**Tackle organizer box: product brief**

**Who and why**
Anglers carry lures, hooks and swivels in a flat case. They want to see the tackle, find it quickly and keep it sorted on the way. Shops sell the case from a display peg.

**Goals**
- At least 18 compartments, resized by hand in steps of 8 mm or finer.
- Takes lures 200 mm long and 30 mm across.
- Small hooks are easy to pick out with a fingertip.
- Contents are visible with the case shut.
- Opens flat on a table.
- One thumb opens and shuts it, with 30 N at most. The fastening stays clear while the lid comes down.

**Size and mass**
- Shut, with everything that sticks out: 290 x 210 x 45 mm at most.
- Empty: 300 g at most.

**Loads and duty**
- Contents: usually 500 g, at most 1.5 kg.
- Tackle stays in its compartment whichever way up the case is carried with 500 g in it: no gap over 1 mm.
- Stays shut under a 50 N pull at the middle of the lid's front edge.
- Stays shut and whole after a fall from a table, 0.75 m.
- Hangs empty for months, and fully loaded for a short time.

**Environment**
- Outdoors, -10 to 50 °C, salt spray, oily soft lures.
- Sheds splashes; need not be watertight.

**Must fit**
- Shop display wire, 4 to 6 mm thick.
- Stacks on another case of its kind.

**Volume, cost and maker**
- 200,000 a year.
- Factory cost: US$2.20 at most.
- The maker is a plastics moulder. Its tools can have slides from outside, but nothing that moves inside a piece. Assembly is by hand, without glue.

---

**What a full case has to bear**

With 1.5 kg inside and about 260 g of its own, the case weighs 1.76 kg, or 17 N on the display wire. The 50 N pull on the lid splits into 25 N at each of two fastening points. The other hard cases are the fall, and 500 g lying on the lid when the case is upside down.

**Rows that take a 200 mm lure**

The latch, hinges and walls take 24.5 mm of the depth outside the rows. Even at the full 210 mm, rows running front to back would be only 185 mm long. The rows therefore run lengthwise: 245 mm at the rim and about 240 mm at the floor.

Five rows would need the full 210 mm and leave about 32 mm between the wall ribs, which is tight for a 30 mm lure. Four rows leave 36.5 mm at the narrowest and keep the case to 189 mm. Each row is 34 mm deep. Its long lower edges have a 10 mm radius, except in the front corners, so a fingertip can sweep a hook up the wall.

**Clear, light and unharmed by soft lures**

Polystyrene is clear and cheap, but soft lures attack it. Polycarbonate has the same trouble, costs more and is a third denser: the 245 g of clear pieces would grow to about 325 g. Clarified polypropylene copolymer resists the lures and salt. Common clear grades turn brittle near 0 °C, so a tough, UV-stabilised one must be chosen.

Outer walls, floor and lid are about 1.5 mm. At 2 mm, roughly 1,200 cm² of surface would gain 60 cm³, or 54 g, and take the case to 314 g.

**Dividers that stay where they are put**

Sixteen loose dividers make 20 compartments. A plain plate standing between single ribs would rattle in a 5 mm gap. Instead, each divider has a fork at both ends that straddles a pair of facing ribs. The ribs stand 1.3 mm proud at 6.25 mm pitch. The forks are 5.3 mm wide, so two dividers can stand on neighbouring ribs.

The fork slot is 0.2 mm wider than the rib, except at two pads that pinch it by 0.12 mm each. Slot and rib both widen downward, so the divider tightens only over about the last 11 mm. All four rows have the same width, so one divider shape serves every place. That saves tools and sorting, which the cost aim needs.

**Keeping hooks under the lid**

A panel sunk 0.3 mm brings most of the lid's underside to within 0.3 mm of the dividers. Elsewhere the gap is 0.6 mm. The front rim is level under the flat of the lid and curves down with it at the corner blocks, so its inner edge is nowhere more than 0.8 mm from the lid. A straight slope would leave 1.1 to 1.6 mm, where a thin hook can pass a divider's end. The skirt passes outside the rim with 0.6 mm clearance and lands on a ledge, which sheds splashes. A tongue on the lid drops into a slot in the front ledge and ties the long front wall to the lid.

**A hinge without a pin**

A film hinge would join tray and lid in one moulding, but would double the projected area from about 480 to 960 cm², and a torn film would end the case. Steel pins add a bought part and rust.

I put two 3 mm bars on the lid. Each lies in two rigid hooks on the tray, with a 3.2 mm bore open below. A springy catch between the hooks snaps under the bar. The lid can lie flat on a table, and in the hand it goes on to 222 degrees, where its back meets the tray's.

**One flap for the whole front**

Two separate latches need two movements, and one short latch leaves the corners free to lift. A single flap 187 mm long carries two hooks 125 mm apart, so one thumb closes both.

The hooks grip a lip under the tray's front ledge. They are placed 0.3 mm higher than the lip's lower edge, and the barb's sloping back adds to that, so the flap stays drawn about 0.4 mm. The contact lies nearly 3 mm ahead of the pivots, so a pull on the lid turns the flap shut.

The flap is acetal. It is held in tension for as long as the case is shut, and polypropylene would relax more. Each hook is 26 mm long and 1.5 mm thick: 25 N x 2.4 mm / 9.75 mm³ = 6 MPa. Each lid pivot is 3 mm thick over a free length of 5.2 mm: 25 x 5.2 / 4 / 2.65 = 12 MPa.

The flap's ears are 0.12 mm tight on the pivots, so friction holds it open while the lid comes down. Corner blocks on the case shield its ends in a fall; its face stands 1.6 mm beyond them.

**Hanging and stacking**

A drooping tab on one end wall has a peg slot with a notch, which leaves about 7 mm for the wire beside the ledge. Two 2.4 mm webs carry it down the wall. Treating the bar over the notch as a beam on free ends, and ignoring its slant, 17 N x 35.5 mm / 4 = 151 N·mm; over 7.2 mm³ that is 21 MPa. Polypropylene yields near 30 MPa, and the slant could bring the bar there. Side cutters can remove the tab.

Four ring feet, 0.8 mm high, stand in the sunk panel of the case below. They leave 0.1 mm over the lid's thumb ribs.

**Tools that open straight**

All pieces are injection moulded. At 30 s a shot, 200,000 trays take about 1,700 hours, so one cavity is enough. The cost aim rules out slides in the two large tools. Hence the tray's hinge hooks open downward and their catch upward, and the lid's bars and pivots are halved by its parting line. Walls have at least 1 degree of draft, ribs less. Grooves under the partitions avoid thick lumps.

The latch tool needs a slide at each end, which forms the ear seats and barbs. Dividers number 3.2 million a year. They are moulded flat, eight at a time, with two slides for the fork ends: 400,000 shots at 10 s is 1,100 hours.

**Putting it together**

Nothing is bought in beyond resin and colour.

1. Stand the tray on the bench and push the 16 dividers down.
2. Bring the open lid in from behind, with its bars below the hooks, and snap it upward.
3. Press the latch's ears over the lid's pivots.
4. Shut the lid and try the latch.

**Check against the brief**

- **Compartments:** met; 20, in steps of 6.25 mm.
- **Lures:** met; 240 mm long, 36.5 mm between ribs, 34 mm deep.
- **Picking out hooks, visible contents:** met by the rounded rows and clear pieces.
- **Opens flat:** met; the lid lies back at about 182 degrees. Forced against its back stop, the lid may mark the hinge brackets at only 3 to 5 N at its edge, by estimate. A stop farther from the hinge axis has to be drawn.
- **Thumb force:** to be tested; estimated at 14 to 22 N. About 30 N against the open flap's stop may begin to yield the pivot roots, which must be thickened before release. Whether the ears still hold the flap open after creep is to be tested.
- **Size:** met; 263 x 189 x 39 mm with the tab.
- **Mass:** met; about 260 g.
- **Tackle stays put:** missed. Upright, the dividers are within 0.6 mm of the lid, and the rim's inner edge within 0.8 mm. Upside down with 500 g, the lid may bow about 2 mm, where a 0.6 mm gap leaves room for only 0.4 mm. Before release, the lid must be stiffened about fivefold, until no gap is over 1 mm whichever way up the case is carried. It has to be worked out where ribs or a thicker top can go within the 40 g that are left, clear of the dividers, the feet of a case above and the lid's back stop. The model does not have this change yet.
- **50 N pull:** to be tested. Hooks and pivots have margin, but the middle of the lid may bow about 6 mm; the stiffer lid must be worked out for this pull too.
- **Fall:** to be tested. The margin against the flap opening is small. If it opens, the 0.45 mm barb must grow.
- **Hanging:** to be tested. Empty, the bar sees about 3 MPa, slant ignored. Fully loaded it would creep if left; 500 g is about the long-term limit. The bar has to be worked out with its slant, and thickened if it yields.
- **Wire:** met; 6 mm passes.
- **Stacking:** to be tested. A 0.3 mm step only locates the case, and moulding spread can use up the 0.1 mm over the thumb ribs; if the case rocks, they must be lower.
- **Splashes:** to be tested. The skirt overlaps the rim by 7.4 mm at the rear, but only 2.8 mm at the front of the corner blocks.
- **Temperature, salt and lures:** to be tested. A hard push down on a hinge, perhaps 20 to 35 N, pops the lid off; it snaps back, but the hinge catch needs a barb deeper than 1 mm.
- **Cost:** not costed; resin, machine time, tools and handwork are still to be added up against US$2.20. One divider shape, no metal and two tools without slides serve it.
- **Volume and maker's limits:** met; outside slides only, no glue.

design.py (build123d, millimetres) builds the pieces and their assembly, and ends with product, the parts list, where each made piece names the folder of its shop programs. Its other words: bodies: what moves as one, the first standing still; joins: how the copies of a body hold; joints: a tree, each at 0 in the pose drawn; after: joints that move first; holds_by: the pair that keeps a setting, or hand, or load; lifted: off the floor for this move; flexible: thin and springy; stops: copies that meet at the end of a range; order: each copy with the way it comes from, and how far; show: about six seconds of the product at work; comes_out: pulls right out; bends: pressed aside as the other moves; carries: the load of its use; yearly: how many are made in a year; spec: the ratings, loads, sizes and flows of such a product; turn: leaves its place by turning.

FILE: design.py
from functools import cache
from math import copysign, cos, radians, sin, tan

from build123d import *


# Tray. Sizes in plan are those of the inside of the rim.
WALL = 1.5
DRAFT, END_DRAFT = 1, 4
RIM = 36.4
FOOT, FOOT_D, FOOT_X, FOOT_Y = 0.8, 7, 104, 64
FLOOR = FOOT + WALL
HALF_LENGTH = 122.5
ROWS, ROW_PITCH, PARTITION, ROW_R, GROOVE_R = 4, 41.5, 1.2, 10, 0.6
ROW = ROW_PITCH - PARTITION
ROW_Y = [(k - (ROWS - 1) / 2) * ROW_PITCH for k in range(ROWS)]
HALF_DEPTH = ROW_Y[-1] + ROW / 2
NOTCH_X, HORN_X, HORN_Y, CHAMFER_Y = 98.5, 104.5, 91.5, 79.5
CORNER_R, CHAMFER_R, HORN_R, NOTCH_R, FLOOR_R, HEEL_R = 5.5, 6, 2.5, 2.5, 1.5, 4
RIM_GAP = 0.4  # under the curved corners of the lid
LEDGE_Z, LEDGE, LEDGE_T = 29, 3.7, 1.2
CATCH_Z = 23.5
CATCH_R, CATCH_LEAD = 0.4, 1.3
RIB_PITCH, RIBS, FRONT_RIBS = 6.25, 35, 31
RIB_TOP, RIB_POINT, RIB_W, RIB_H, RIB_DRAFT = 34.5, 2.5, 1.2, 1.3, 0.6
TAB_X, TAB_Z, TAB_TIP, TAB_DROOP, TAB_W, TAB_TIP_W, TAB_R = 126.7, 22, 137, 44, 40, 38, 3
TAB_T, NECK, NECK_Z = 2.8, 2.4, 15
PEG_X, PEG_SLOT, PEG_R, PEG_AT, PEG_D = 130.5, 31, 2, 128.5, 10  # peg slot, for display wire of 4 to 6

# Hinges: each bar on the lid lies in two hooks on the tray, and a springy catch between them snaps under it.
HINGE_X, HINGE_Y, HINGE_Z, HINGE_SPAN, BRACKET, BRACKET_R = 79, 89, 25.5, 34, 2, 2.2
BAR_D, BORE_D, END_PLAY = 3, 3.2, 0.5
LUG_Y = HALF_DEPTH + LEDGE + 0.4  # where the brackets pass the ledge
CLIP_W, CLIP_LEG, CLIP_ROOT, GUSSET = 8.5, 2.6, 2.2, 0.9
LEAF_W, LEAF_T, LEAF_DROP, LEAF_BARB, SHUT_OFF = 11, 1.8, 3.6, 1, 3
CLIP_R = LEDGE_Z - HINGE_Z
CLIP_OFFSET = (HINGE_SPAN - BRACKET - CLIP_W) / 2 - END_PLAY

# Lid. Heights are from the edge of its skirt.
LID_H, LID_GAP, LID_R = 9.4, 0.6, 2
SKIRT = 2 * WALL + LID_GAP
CROWN_Y, CROWN_R = 78, 28
PANEL_X, PANEL_REAR, PANEL_FRONT, PANEL_SUNK, PANEL_R = 110, 71, 69, 0.3, 2.5
THUMB_X, THUMB_Y, THUMB_FLARE = 48, 54, 6
GRIPS, GRIP_PITCH, GRIP_Y, GRIP_L, GRIP_W, GRIP_H = 8, 3, 69, 94, 1.4, 0.4
PIVOT_Y, PIVOT_Z, CHEEK, CHEEK_R = 89.8, 4.8, 3, 1.8
SHELF_Y, TONGUE_L, TONGUE_T, TONGUE_H, TONGUE_Y = 90.5, 18, 1.2, 1.5, 88

# Latch, as it hangs when shut. Its origin is the middle of its pivot axis.
LATCH_L, LATCH_WALL, LATCH_IN, LATCH_DROP, LATCH_TOP, FOLD = 187, 1.8, 5.2, 16.8, 3.7, 1.8
BORDER_W, BORDER_H, LIP_H, TOP_T, EAR_W, EAR_R, EAR_DROP = 2.6, 1.1, 2, 1.5, 3, 3.1, 2.2
EAR_SEAT, EAR_MOUTH, THROAT, EAR_PLAY, SHOULDER = 2.88, 2.6, 1.2, 0.8, 4.6
HOOK_X, HOOK_L, HOOK_T, HOOK_REACH, PATCH_L, PATCH_H = 62.5, 26, 1.5, 5.6, 21, 4.5
HOOK_DRAW, HOOK_TIP, BARB, BARB_AT, BARB_RAMP = 0.3, 0.5, 0.45, 3.3, 1.3
STOP_X, STOP_L, STOP_Z, STOP_T, STOP_H, MIDDLE_L, MIDDLE_H = 81.5, 5, 8, 1.2, 1.2, 10, 0.9
MARK_X, MARK_Z, MARK_D, MARK_DEEP = [-87.5, -29.5, 29.5, 87.5], 11.2, 4.4, 0.2
EAR_X = LATCH_L / 2 - EAR_W
CATCH_Y = PIVOT_Y + LATCH_IN - STOP_H
HOOK_Z = CATCH_Z - LEDGE_Z - PIVOT_Z + HOOK_DRAW

# Dividers, and the ribs that they stand on, counted from the middle; front row first.
PLATE, FORK_W, FORK_ROOT, FORK_L, FORK_R = 1.2, 5.3, 3.4, 5.6, 2
FORK_PLAY, FORK_DEEP, GROOVE_ROOT_R, PAD_Z, PAD_L, PINCH = 0.1, 5.2, 0.4, 16, 5, 0.12
FUNNEL_W, FUNNEL_Z, FUNNEL_DEEP = 4.4, 13, 1.7
SETTINGS = [[-11, -4, 3, 11], [-11, -4, 6, 13], [-11, 0, 10], [-13, -6, 0, 5, 10]]

LID_OPEN, LID_BACK, LATCH_OPEN = 96, 222, 96

ON_END = (Align.CENTER, Align.CENTER, Align.MIN)


def lean(height, angle=DRAFT):
    return height * tan(radians(angle))


def drafted(sketch, z, height, angle=DRAFT):
    """A sketch at level z, extruded up or down by height with its sides leaning in."""
    with BuildPart() as body:
        with BuildSketch(Plane.XY.offset(z)):
            add(sketch)
        extrude(amount=height)
        draft(body.faces().filter_by(Axis.Z, reverse=True), Plane.XY.offset(z), copysign(angle, height))
    return body.part


def web(sketch, thickness, z, angle):
    """A side view made into an upright plate that is so thick at level z and thins upward by angle."""
    with BuildPart() as body:
        with BuildSketch(Plane.YZ):
            add(sketch)
        extrude(amount=thickness / 2, both=True)
        draft(body.faces().filter_by(Axis.X), Plane.XY.offset(z), angle)
    return body.part


def corners(grow):
    """The corners (x, y, radius) of the case's plan, grow outside the inside of the rim."""
    end, rear, horn = HALF_LENGTH + grow, HALF_DEPTH + grow, HORN_Y + grow
    right = [(NOTCH_X - grow, -rear, max(NOTCH_R - grow, 0.5)), (NOTCH_X - grow, -horn, HORN_R + grow),
             (HORN_X + grow / 3, -horn, CHAMFER_R + grow), (end, -CHAMFER_Y - grow / 2, CHAMFER_R + grow),
             (end, rear, CORNER_R + grow)]
    return right + [(-x, y, r) for x, y, r in reversed(right)]


def outline(grow):
    with BuildSketch() as plan:
        Polygon(*[(x, y) for x, y, _ in corners(grow)], align=None)
        for x, y, r in corners(grow):
            fillet(plan.vertices().sort_by_distance((x, y, 0))[0], r)
    return plan.sketch


def row_section(grow):
    """The section of one row, grown all round."""
    half, low = ROW / 2 + grow, FLOOR - grow
    foot = half - lean(RIM - low)
    with BuildSketch() as section:
        Polygon((-foot, low), (foot, low), (half, RIM), (-half, RIM), align=None)
        fillet(section.vertices().group_by(Axis.Y)[0], ROW_R + grow)
    return section.sketch


def tub(grow):
    """The room in the tray (grow = 0) or its outer skin (grow = WALL): four troughs and two horns."""
    low, rim = FLOOR - grow, Plane.XY.offset(RIM)
    with BuildSketch() as horn:
        with Locations((NOTCH_X - NOTCH_R - 0.5 - grow, ROW_Y[0])):
            Rectangle(ROW, ROW, align=(Align.MIN, Align.MAX))
    with BuildPart() as block:
        add(drafted(horn.sketch, RIM, low - RIM))
        fillet(block.edges().group_by(Axis.Z)[0].sort_by(Axis.X)[0], HEEL_R + grow)
    with BuildPart() as troughs:
        with BuildSketch(Plane.YZ) as rows:
            with Locations(*[(y, 0) for y in ROW_Y]):
                add(row_section(grow))
            if grow:
                fillet(rows.vertices().filter_by_position(Axis.Y, low + 1, low + ROW_R), GROOVE_R)
        extrude(amount=HALF_LENGTH + LEDGE, both=True)
        add(block.part)
        mirror(block.part, Plane.YZ)
    with BuildPart() as body:
        with BuildSketch(rim):
            Polygon(*[(x, y) for x, y, _ in corners(grow)], align=None)
        extrude(amount=low - RIM)
        draft(body.faces().filter_by(Axis.Z, reverse=True).sort_by(Axis.X)[1:-1], rim, -DRAFT)
        draft(body.faces().filter_by(Axis.X), rim, -END_DRAFT)
        for x, y, r in corners(grow):
            fillet(body.edges().filter_by_position(Axis.Z, low + 1, RIM - 1).sort_by_distance((x, y, RIM))[0], r)
        fillet(body.edges().group_by(Axis.Z)[0], FLOOR_R + grow)
        add(troughs.part, mode=Mode.INTERSECT)
    return body.part


def rib_half(z):
    return RIB_W / 2 + lean(RIB_TOP - RIB_POINT - z, RIB_DRAFT)


def symmetric(right):
    """An outline from its right half, which is listed upward."""
    return [*right, *[(-x, y) for x, y in reversed(right)]]


def rib():
    """A rib on the rear wall of a row. Its top is pointed before its crest falls back, to lead the fork on."""
    shoulder, nose = RIB_TOP - RIB_POINT, RIB_TOP - RIB_POINT / 4
    crest = [(ROW / 2 - lean(RIM - z) - RIB_H, z) for z in (nose, FLOOR)]
    with BuildPart() as body:
        with BuildSketch(Plane.YZ):
            Polygon((ROW / 2, FLOOR), (ROW / 2, RIB_TOP), *crest, align=None)
        extrude(amount=RIB_W, both=True)
        with BuildSketch(Plane.XZ):
            Polygon(*symmetric([(rib_half(FLOOR), FLOOR), (RIB_W / 2, shoulder), (RIB_W / 5, RIB_TOP)]), align=None)
        extrude(amount=ROW, both=True, mode=Mode.INTERSECT)
    return body.part


def hang_tab():
    """A drooping loop with a peg slot, on two webs that bear the full case; side cutters take it off at its root."""
    top = Plane((TAB_X, 0, TAB_Z), z_dir=(sin(radians(TAB_DROOP)), 0, cos(radians(TAB_DROOP))))
    wall, toe = HALF_LENGTH - 0.5, TAB_X + lean(TAB_Z - NECK_Z - TAB_T, 90 - TAB_DROOP)
    with BuildSketch() as neck:
        Polygon((wall, NECK_Z), (toe, NECK_Z), (TAB_X, TAB_Z), (HALF_LENGTH + LEDGE, LEDGE_Z), (wall, LEDGE_Z), align=None)
    with BuildPart() as tab:
        with BuildSketch(Plane.XY.offset(TAB_Z)) as plan:
            Polygon((TAB_X, -TAB_W / 2), (TAB_TIP, -TAB_TIP_W / 2), (TAB_TIP, TAB_TIP_W / 2), (TAB_X, TAB_W / 2), align=None)
            fillet(plan.vertices().group_by(Axis.X)[-1], TAB_R)
            with Locations((PEG_X, 0)):
                RectangleRounded(PEG_D, PEG_SLOT, PEG_R, align=(Align.MAX, Align.CENTER), mode=Mode.SUBTRACT)
            with Locations((PEG_AT, 0)):
                Circle(PEG_D / 2, mode=Mode.SUBTRACT)
        extrude(amount=-TAB_Z)
        draft(tab.faces().filter_by(Axis.Z, reverse=True), Plane.XY.offset(TAB_Z), -DRAFT / 2)
        split(bisect_by=top, keep=Keep.BOTTOM)
        split(bisect_by=top.offset(-TAB_T), keep=Keep.TOP)
        with GridLocations(0, (TAB_W + PEG_SLOT) / 2, 1, 2):
            add(web(neck.sketch, NECK, TAB_Z, -DRAFT / 2), rotation=(0, 0, -90))
    return tab.part


def hinge():
    """The tray's half of a hinge, about its axis. The hooks are open below and the catch above, so all draws straight."""
    bore, wall = BORE_D / 2, HALF_DEPTH - HINGE_Y
    edge, under = wall + LEDGE, CLIP_R - CLIP_ROOT
    with BuildSketch() as hook:
        with BuildLine():
            Polyline((0, CLIP_R), (wall, CLIP_R), (wall, under), (edge - 0.1, under), (edge, -CLIP_LEG), (CLIP_R - 0.1, -CLIP_LEG),
                     (CLIP_R, 0))
            CenterArc((0, 0), CLIP_R, 0, 90)
        make_face()
        Circle(bore, mode=Mode.SUBTRACT)
        Polygon(*symmetric([(bore + 0.4, -CLIP_LEG), (bore + 0.03, 0.6 - CLIP_LEG), (bore, 0)]), align=None, mode=Mode.SUBTRACT)
    with BuildSketch() as gusset:
        Polygon((wall, CLIP_R), (wall, -2 * CLIP_LEG), (edge + 0.3, -CLIP_LEG + 0.2), (edge + 0.3, CLIP_R), align=None)
    with BuildSketch() as leaf:
        tip, back = LEAF_BARB - bore, -bore - 0.05
        Polygon((wall, CLIP_R), (wall, under), (back - LEAF_T, under), (back - 0.7 * LEAF_T, -LEAF_DROP), (back - 0.3, -LEAF_DROP),
                (tip, -bore - 0.3), (tip, 0), (back, 0), (back - lean(CLIP_R, SHUT_OFF), CLIP_R), align=None)
        fillet(leaf.vertices().sort_by_distance((back - LEAF_T, under, 0))[0], 0.6)
        Circle(-back, mode=Mode.SUBTRACT)
    with BuildPart() as body:
        add(web(leaf.sketch, LEAF_W, CLIP_R, -DRAFT))
        with GridLocations(2 * CLIP_OFFSET, 0, 2, 1):
            add(web(hook.sketch, CLIP_W, CLIP_R, -DRAFT))
            with GridLocations(CLIP_W - 1.5 * GUSSET, 0, 2, 1):
                add(web(gusset.sketch, GUSSET, 0, -DRAFT))
    return body.part


def ledge():
    """The lid lands on it. In the notch it reaches out and turns down as the catch, which has a lead-in and a round nose."""
    under, root = LEDGE_Z - WALL, CATCH_Y - HALF_DEPTH
    thin = lean(under - CATCH_Z)
    with BuildSketch() as catch:
        with Locations((-CATCH_Y, 0)):
            Polygon((0, LEDGE_Z), (0, under), (thin, CATCH_Z + CATCH_LEAD), (WALL - thin - 1.6 * CATCH_R, CATCH_Z),
                    (WALL - thin, CATCH_Z), (WALL, under), (root - WALL + 0.2, under), (root - WALL + 0.4, under - 2), (root, under - 2),
                    (root, LEDGE_Z), align=None)
        fillet(catch.vertices().group_by(Axis.Y)[0] + catch.vertices().group_by(Axis.Y)[-2].sort_by(Axis.X)[1:], CATCH_R)
    with BuildPart() as body:
        add(web(catch.sketch, 2 * (NOTCH_X - SKIRT), LEDGE_Z, -DRAFT))
        with BuildSketch(Plane.XY.offset(LEDGE_Z)):
            add(outline(LEDGE))
        extrude(amount=-LEDGE_T)
        with Locations((0, -TONGUE_Y, LEDGE_Z)):
            Box(TONGUE_L + 3 * LID_GAP, TONGUE_T + 2 * LID_GAP, 3 * WALL, mode=Mode.SUBTRACT)
    return body.part


@cache
def make_tray():
    with BuildPart() as room:
        add(tub(0))
        front, *walls = [Location((0, y, 0), turn) for y in ROW_Y for turn in (180, 0)]
        with Locations(front), GridLocations(RIB_PITCH, 0, FRONT_RIBS, 1):
            add(rib(), mode=Mode.SUBTRACT)
        with Locations(*walls), GridLocations(RIB_PITCH, 0, RIBS, 1):
            add(rib(), mode=Mode.SUBTRACT)
    with BuildSketch() as middle:
        Rectangle(2 * (NOTCH_X - SKIRT - WALL - 1 - LID_GAP), HALF_DEPTH + WALL, align=(Align.CENTER, Align.MAX))
    crown = CROWN_R - WALL - RIM_GAP
    with BuildPart() as tray:
        add(tub(WALL))
        split(bisect_by=Plane.XY.offset(LEDGE_Z), keep=Keep.BOTTOM)
        add(drafted(outline(WALL), LEDGE_Z, RIM - LEDGE_Z))
        # The rim follows the lid: the horns curve down to the front, and the middle stays level
        with BuildSketch(Plane.YZ):
            with Locations((-CROWN_Y, LEDGE_Z + LID_H - CROWN_R)):
                Circle(crown)
                Rectangle(4 * HALF_DEPTH, 2 * crown, align=(Align.MIN, Align.CENTER))
        extrude(amount=2 * HALF_LENGTH, both=True, mode=Mode.INTERSECT)
        add(drafted(middle.sketch, LEDGE_Z, RIM - LEDGE_Z))
        add(ledge())
        add(hang_tab())
        with Locations((-HINGE_X, HINGE_Y, HINGE_Z), (HINGE_X, HINGE_Y, HINGE_Z)):
            add(hinge())
        # Ring feet, which stand in the sunk panel of a case below
        with GridLocations(2 * FOOT_X, 2 * FOOT_Y, 2, 2):
            Cone(FOOT_D / 2 - 0.2, FOOT_D / 2, FOOT, align=ON_END)
            Cone(FOOT_D / 2 - FOOT, FOOT_D / 2 - FOOT - 0.2, FOOT, align=ON_END, mode=Mode.SUBTRACT)
        add(room.part, mode=Mode.SUBTRACT)
    return tray.part


def lid_skin(inset):
    """The lid as a solid block, inset under its outer faces."""
    top, grow, crown = LID_H - inset, SKIRT - inset, CROWN_R - inset
    with BuildSketch() as middle:
        Rectangle(2 * (NOTCH_X - SKIRT - inset - 1), HALF_DEPTH + grow, align=(Align.CENTER, Align.MAX))
    with BuildPart() as flat:
        add(drafted(middle.sketch, 0, top))
        fillet(flat.edges().group_by(Axis.Z)[-1].sort_by(Axis.Y)[0], LID_R - inset)
    with BuildPart() as skin:
        add(drafted(outline(grow), 0, top))
        # The horns curve down to the front, and the middle stays flat
        with BuildSketch(Plane.YZ):
            with Locations((-CROWN_Y, top - crown)):
                Circle(crown)
                Rectangle(4 * HALF_DEPTH, crown, align=(Align.MIN, Align.MIN))
        extrude(amount=2 * HALF_LENGTH, both=True, mode=Mode.INTERSECT)
        roof = Shell(skin.faces().filter_by(lambda face: face.normal_at().Z > 0.5))
        fillet(roof.edges().sort_by_distance((0, -CROWN_Y, top))[1:], LID_R - inset)
        add(flat.part)
        # Sunk panel, stepped round the thumb patch
        with BuildSketch() as panel:
            right = [(THUMB_X, -THUMB_Y), (THUMB_X + THUMB_FLARE, -PANEL_FRONT), (PANEL_X, -PANEL_FRONT), (PANEL_X, PANEL_REAR)]
            Polygon(*symmetric(right), align=None)
            fillet(panel.vertices(), PANEL_R)
            if inset:
                offset(amount=inset / 2)
        add(drafted(panel.sketch, top, -PANEL_SUNK, 40), mode=Mode.SUBTRACT)
    return skin.part


@cache
def make_lid():
    skirt, drop = HALF_DEPTH + SKIRT, HINGE_Z - LEDGE_Z
    with BuildSketch() as bracket:
        with Locations((HINGE_Y, drop)):
            Circle(BRACKET_R)
        Polygon((skirt - 1, 0), (LUG_Y, 0), (HINGE_Y - BRACKET_R, drop), (HINGE_Y + BRACKET_R, drop),
                (HINGE_Y + 1, 2), (skirt - 0.5, LID_H - LID_R), (skirt - 1, LID_H - LID_R), align=None)
    with BuildSketch() as cheek:
        with Locations((-PIVOT_Y, PIVOT_Z)):
            Circle(CHEEK_R)
        Polygon((1 - skirt, 0), (1 - skirt, PIVOT_Z - 1), (CHEEK_R + 0.2 - PIVOT_Y, PIVOT_Z - 1), (CHEEK_R - PIVOT_Y, PIVOT_Z),
                (-PIVOT_Y - CHEEK_R, PIVOT_Z), (-PIVOT_Y - CHEEK_R - lean(PIVOT_Z), 0), align=None)
    cheek_x = EAR_X - EAR_PLAY - CHEEK / 2
    with BuildPart() as lid:
        add(lid_skin(0))
        with BuildSketch(Plane.XY.offset(LID_H)):
            with Locations((0, -GRIP_Y)), GridLocations(0, GRIP_PITCH, 1, GRIPS):
                SlotOverall(GRIP_L, GRIP_W)
        extrude(amount=GRIP_H, taper=30)
        # Shelf along the notch, with a tongue that ties the tray's front wall to the lid
        with BuildSketch():
            with Locations((0, -SHELF_Y)):
                Rectangle(2 * cheek_x, SHELF_Y - skirt + 1, align=(Align.CENTER, Align.MIN))
        extrude(amount=WALL)
        with BuildSketch():
            with Locations((0, -TONGUE_Y)):
                Rectangle(TONGUE_L, TONGUE_T)
        extrude(amount=-TONGUE_H, taper=8)
        # The latch's pivots run from two cheeks to the horns
        with GridLocations(2 * cheek_x, 0, 2, 1):
            add(web(cheek.sketch, CHEEK, PIVOT_Z, DRAFT))
        reach = NOTCH_X - SKIRT + WALL - cheek_x
        with Locations((0, -PIVOT_Y, PIVOT_Z)), GridLocations(2 * cheek_x + reach, 0, 2, 1):
            Cylinder(BAR_D / 2, reach, rotation=(0, 90, 0))
        # Hinge bars, each between two brackets
        with Locations((-HINGE_X, 0, 0), (HINGE_X, 0, 0)):
            with GridLocations(HINGE_SPAN, 0, 2, 1):
                add(web(bracket.sketch, BRACKET, drop, DRAFT))
            with Locations((0, HINGE_Y, drop)):
                Cylinder(BAR_D / 2, HINGE_SPAN, rotation=(0, 90, 0))
        add(lid_skin(WALL), mode=Mode.SUBTRACT)
    return lid.part


def ear_seat():
    """The seat of a pivot, with a mouth that opens downward. It is tight on the pivot, so the flap stays where it is put."""
    with BuildSketch() as seat:
        Circle(EAR_SEAT / 2)
        Polygon(*symmetric([(BAR_D / 2 + 0.2, -EAR_DROP), (EAR_MOUTH / 2, -THROAT), (EAR_MOUTH / 2, 0)]), align=None)
    return seat.sketch


def hook_section():
    """It is drawn into the catch, whose nose rests on the back of the barb. It bears ahead of the pivots, so a pull draws it shut."""
    with BuildSketch() as side:
        with Locations((-LATCH_IN, HOOK_Z)):
            Polygon((0, BARB + 0.1), (0, -HOOK_T), (HOOK_REACH, 0.1 - HOOK_T), (HOOK_REACH, 0.1 + HOOK_TIP - HOOK_T),
                    (BARB_AT + 0.2, BARB), (BARB_AT, BARB), (BARB_AT - BARB_RAMP, 0), (STOP_H + BARB, 0), (STOP_H, BARB + 0.05), align=None)
        fillet(side.vertices().group_by(Axis.X)[-1], 0.2)
    return side.sketch

@cache
def make_latch():
    inner, outer, knee = -LATCH_IN, -LATCH_IN - LATCH_WALL, FOLD - lean(LATCH_WALL, 22.5)
    face = Plane.XZ.offset(LATCH_IN)
    with BuildPart() as ear:
        with BuildSketch(Plane.YZ.offset(EAR_X)):
            Circle(EAR_R)
            # The shoulder stops the open latch against the lid
            Polygon((0, -EAR_DROP), (0, LATCH_TOP), (-SHOULDER, LATCH_TOP - lean(SHOULDER, 2)), (outer + 0.5, -EAR_DROP), align=None)
            with Locations((0, -EAR_DROP)):
                Rectangle(4 * LATCH_IN, LATCH_TOP, align=(Align.CENTER, Align.MAX), mode=Mode.SUBTRACT)
            add(ear_seat(), mode=Mode.SUBTRACT)
        extrude(amount=EAR_W, dir=(1, 0, 0))
        draft(ear.faces().sort_by(Axis.X)[0], Plane.XZ.offset(LATCH_TOP), -DRAFT)
    with BuildPart() as hook:
        with BuildSketch(Plane.YZ):
            add(hook_section())
        extrude(amount=HOOK_L / 2, both=True)
        draft(hook.faces().filter_by(Axis.X), face, -DRAFT)
    with BuildPart() as latch:
        with BuildSketch(Plane.YZ) as section:
            under = LATCH_TOP - TOP_T
            Polygon((outer, -LATCH_DROP), (inner + LIP_H, -LATCH_DROP), (inner + LIP_H, BORDER_W - LATCH_DROP),
                    (inner, BORDER_W - LATCH_DROP), (inner, -FOLD), (inner + FOLD + under, under), (TOP_T / 2, under),
                    (TOP_T / 2, LATCH_TOP), (outer + LATCH_TOP + knee, LATCH_TOP), (outer, -knee), align=None)
            fillet(section.vertices().group_by(Axis.X)[0], 1)
            fillet(section.vertices().group_by(Axis.X)[-1], TOP_T / 3)
        extrude(amount=LATCH_L / 2, both=True)
        with BuildSketch(face):
            with Locations((0, -EAR_DROP)), GridLocations(LATCH_L - BORDER_W, 0, 2, 1):
                Rectangle(BORDER_W, LATCH_DROP - EAR_DROP, align=(Align.CENTER, Align.MAX))
        extrude(amount=-BORDER_H)
        # Two short ribs stop the flap on the catch; the lower one in the middle backs it under the thumb
        for x, length, height in ((-STOP_X, STOP_L, STOP_H), (STOP_X, STOP_L, STOP_H), (0, MIDDLE_L, MIDDLE_H)):
            with BuildSketch(face):
                with Locations((x, -STOP_Z)):
                    SlotOverall(length, STOP_T)
            extrude(amount=-height, taper=5)
        with GridLocations(2 * HOOK_X, 0, 2, 1):
            add(hook.part)
        # Tool marks: a patch above each hook, and the ejectors'
        with BuildSketch(face):
            with Locations((0, HOOK_Z + 1)), GridLocations(2 * HOOK_X, 0, 2, 1):
                Rectangle(PATCH_L, PATCH_H, align=(Align.CENTER, Align.MIN))
        extrude(amount=MARK_DEEP / 2, mode=Mode.SUBTRACT)
        slope = Plane((0, inner, -FOLD), x_dir=(1, 0, 0), z_dir=(0, -1, 1))
        for plane, place in ((face, -MARK_Z), (slope, MARK_D / 2 + 0.5)):
            with BuildSketch(plane):
                with Locations(*[(x, place) for x in MARK_X]):
                    Circle(MARK_D / 2)
            extrude(amount=MARK_DEEP, dir=(0, -1, 0), mode=Mode.SUBTRACT)
        add(ear.part)
        mirror(ear.part, Plane.YZ)
    return latch.part


def groove():
    """The room between the prongs of a fork. A pad on each pinches the rib, and a funnel at the bottom finds it."""
    play = [(rib_half(z) + FORK_PLAY, z) for z in (FLOOR, PAD_Z - PAD_L / 2, PAD_Z + PAD_L / 2, RIM + 1)]
    pad = [(rib_half(z) - PINCH, z) for z in (PAD_Z - PAD_L / 6, PAD_Z + PAD_L / 6)]
    mouth = Plane.XZ.offset(-ROW / 2)
    with BuildPart() as body:
        with BuildSketch(mouth):
            Polygon(*symmetric(play[:2] + pad + play[2:]), align=None)
        extrude(amount=FORK_DEEP, taper=DRAFT / 2)
        fillet(body.edges().group_by(Axis.Y)[0].filter_by(Axis.X, reverse=True), GROOVE_ROOT_R)
        with BuildSketch(mouth):
            Polygon(*symmetric([(FUNNEL_W / 2, FLOOR + 2), (RIB_W / 2, FUNNEL_Z)]), align=None)
        extrude(amount=FUNNEL_DEEP + lean(RIM), taper=DRAFT)
    return body.part


@cache
def make_divider():
    # The forks are wider than the gap between two ribs, so a divider that is started there wedges half way
    with BuildSketch() as plan:
        neck = ROW / 2 - FORK_L
        side = [(PLATE / 2, neck - (FORK_ROOT - PLATE) / 2), (FORK_ROOT / 2, neck), (FORK_W / 2, ROW / 2)]
        Polygon(*symmetric([(x, -y) for x, y in reversed(side)] + side), align=None)
        fillet(plan.vertices().filter_by_position(Axis.Y, -neck - 0.1, neck + 0.1), FORK_R)
    with BuildPart() as divider:
        extrude(plan.sketch, amount=RIM)
        with BuildSketch(Plane.YZ):
            with Locations((0, -FORK_PLAY)):
                add(row_section(-FORK_PLAY))
        extrude(amount=FORK_W, both=True, mode=Mode.INTERSECT)
        with PolarLocations(0, 2):
            add(groove(), mode=Mode.SUBTRACT)
    return divider.part


HINGE_AT, X = (0, HINGE_Y, HINGE_Z), (1, 0, 0)
LID_PLACE = Pos(HINGE_AT) * Rot(X=-LID_OPEN) * Pos(0, -HINGE_Y, LEDGE_Z - HINGE_Z)
LID_PLANE = Plane(LID_PLACE)
LATCH_PLACE = LID_PLACE * Pos(0, -PIVOT_Y, PIVOT_Z) * Rot(X=-LATCH_OPEN)
DIVIDER_PLACES = [(k * RIB_PITCH, y, 0) for y, row in zip(ROW_Y, SETTINGS) for k in row]
DIVIDERS = [f"Divider-{k + 1}" for k in range(len(DIVIDER_PLACES))]
MOVED = DIVIDERS[1]  # every divider lifts out like this one

if __name__ == "__main__":
    tray, lid, latch, divider = make_tray(), make_lid(), make_latch(), make_divider()
    assembly = Compound(children=[
        Location() * tray,  # Tray-1
        LID_PLACE * lid,  # Lid-1
        LATCH_PLACE * latch,  # Latch-1
        *[Location(place) * divider for place in DIVIDER_PLACES],  # Divider
    ])

product = {
    "name": "Tackle organizer box",
    "yearly": 200000,
    "pieces": {
        # The PP of tray and lid is a clarified copolymer, which stays tough at -10 C
        "Tray": {"folder": "tray", "material": "PP", "finish": "clear"},
        "Lid": {"folder": "lid", "material": "PP", "finish": "clear"},
        # A UV-stabilised grade. The long flap springs, and its ears are rigid
        "Latch": {"folder": "latch", "material": "acetal (POM)", "finish": "#14244f plastic", "flexible": True},
        # It is the prongs of the forks that spring
        "Divider": {"folder": "divider", "material": "PP", "finish": "clear", "flexible": True},
    },
    "bodies": {"tray": ["Tray-1"], "lid": ["Lid-1"], "latch": ["Latch-1"], "divider": [MOVED]},
    "joins": [[copy, "Tray-1", "clamp"] for copy in DIVIDERS if copy != MOVED] + [["Lid-1", "Tray-1", "snap"], ["Latch-1", "Lid-1", "snap"]],
    "joints": [
        # On a table it lies back at about 182 degrees from shut; held in the hand, it goes on until its back meets the tray's
        {"name": "lid", "type": "hinge", "on": "tray", "moves": "lid", "at": HINGE_AT, "axis": X,
         "range": [LID_OPEN - LID_BACK, LID_OPEN], "holds_by": "posed", "lifted": True},
        # Its tight ears hold it at any angle. It swings at any angle of the lid, but catches only when that is shut
        {"name": "latch", "type": "hinge", "on": "lid", "moves": "latch", "at": tuple(LATCH_PLACE.position), "axis": X,
         "range": [0, LATCH_OPEN], "after": {"lid": LID_OPEN}, "holds_by": ["Latch-1", "Tray-1"]},
        {"name": "divider", "type": "slide", "on": "tray", "moves": "divider", "at": DIVIDER_PLACES[1], "axis": [0, 0, 1],
         "range": [0, RIM], "comes_out": True, "holds_by": [MOVED, "Tray-1"]},
    ],
    "bends": [["Latch-1", "Tray-1"]],
    "stops": [
        {"joint": "lid", "at": LID_OPEN, "between": ["Lid-1", "Tray-1"]},
        {"joint": "lid", "at": LID_OPEN - LID_BACK, "between": ["Lid-1", "Tray-1"]},
        {"joint": "latch", "at": 0, "between": ["Latch-1", "Lid-1"]},
        {"joint": "latch", "at": LATCH_OPEN, "between": ["Latch-1", "Tray-1"]},
        {"joint": "divider", "at": 0, "between": [MOVED, "Tray-1"]},
    ],
    "order": [
        {"put": ["Tray-1"]},
        {"put": DIVIDERS, "from": [0, 0, 1], "travel": RIM + 4},
        {"put": ["Lid-1"], "path": [[0, 0, -6], [0, 20, 0]]},
        {"put": ["Latch-1"], "turn": {"at": tuple(LATCH_PLACE.position), "axis": X, "angle": LATCH_OPEN},
         "path": [tuple(LID_PLANE.z_dir * 4), tuple(LID_PLANE.y_dir * -20)]},
    ],
    "carries": [{"on": ["Tray-1"], "newtons": 15}],
    "spec": {"grams": 260, "celsius": [-10, 50], "drop_mm": 750, "use": "portable, handheld, outdoor, splashed with salt water",
             "loads": [{"joint": "latch", "newtons": 30}]},
    "show": [
        {"move": {"divider": RIM}, "seconds": 0.8},
        {"move": {"divider": 0}, "seconds": 0.8},
        {"move": {"lid": LID_OPEN}, "seconds": 1.3},
        {"move": {"latch": LATCH_OPEN}, "seconds": 1},
        {"move": {"latch": 0}, "seconds": 1},
        {"move": {"lid": 0}, "seconds": 1.3},
    ],
}
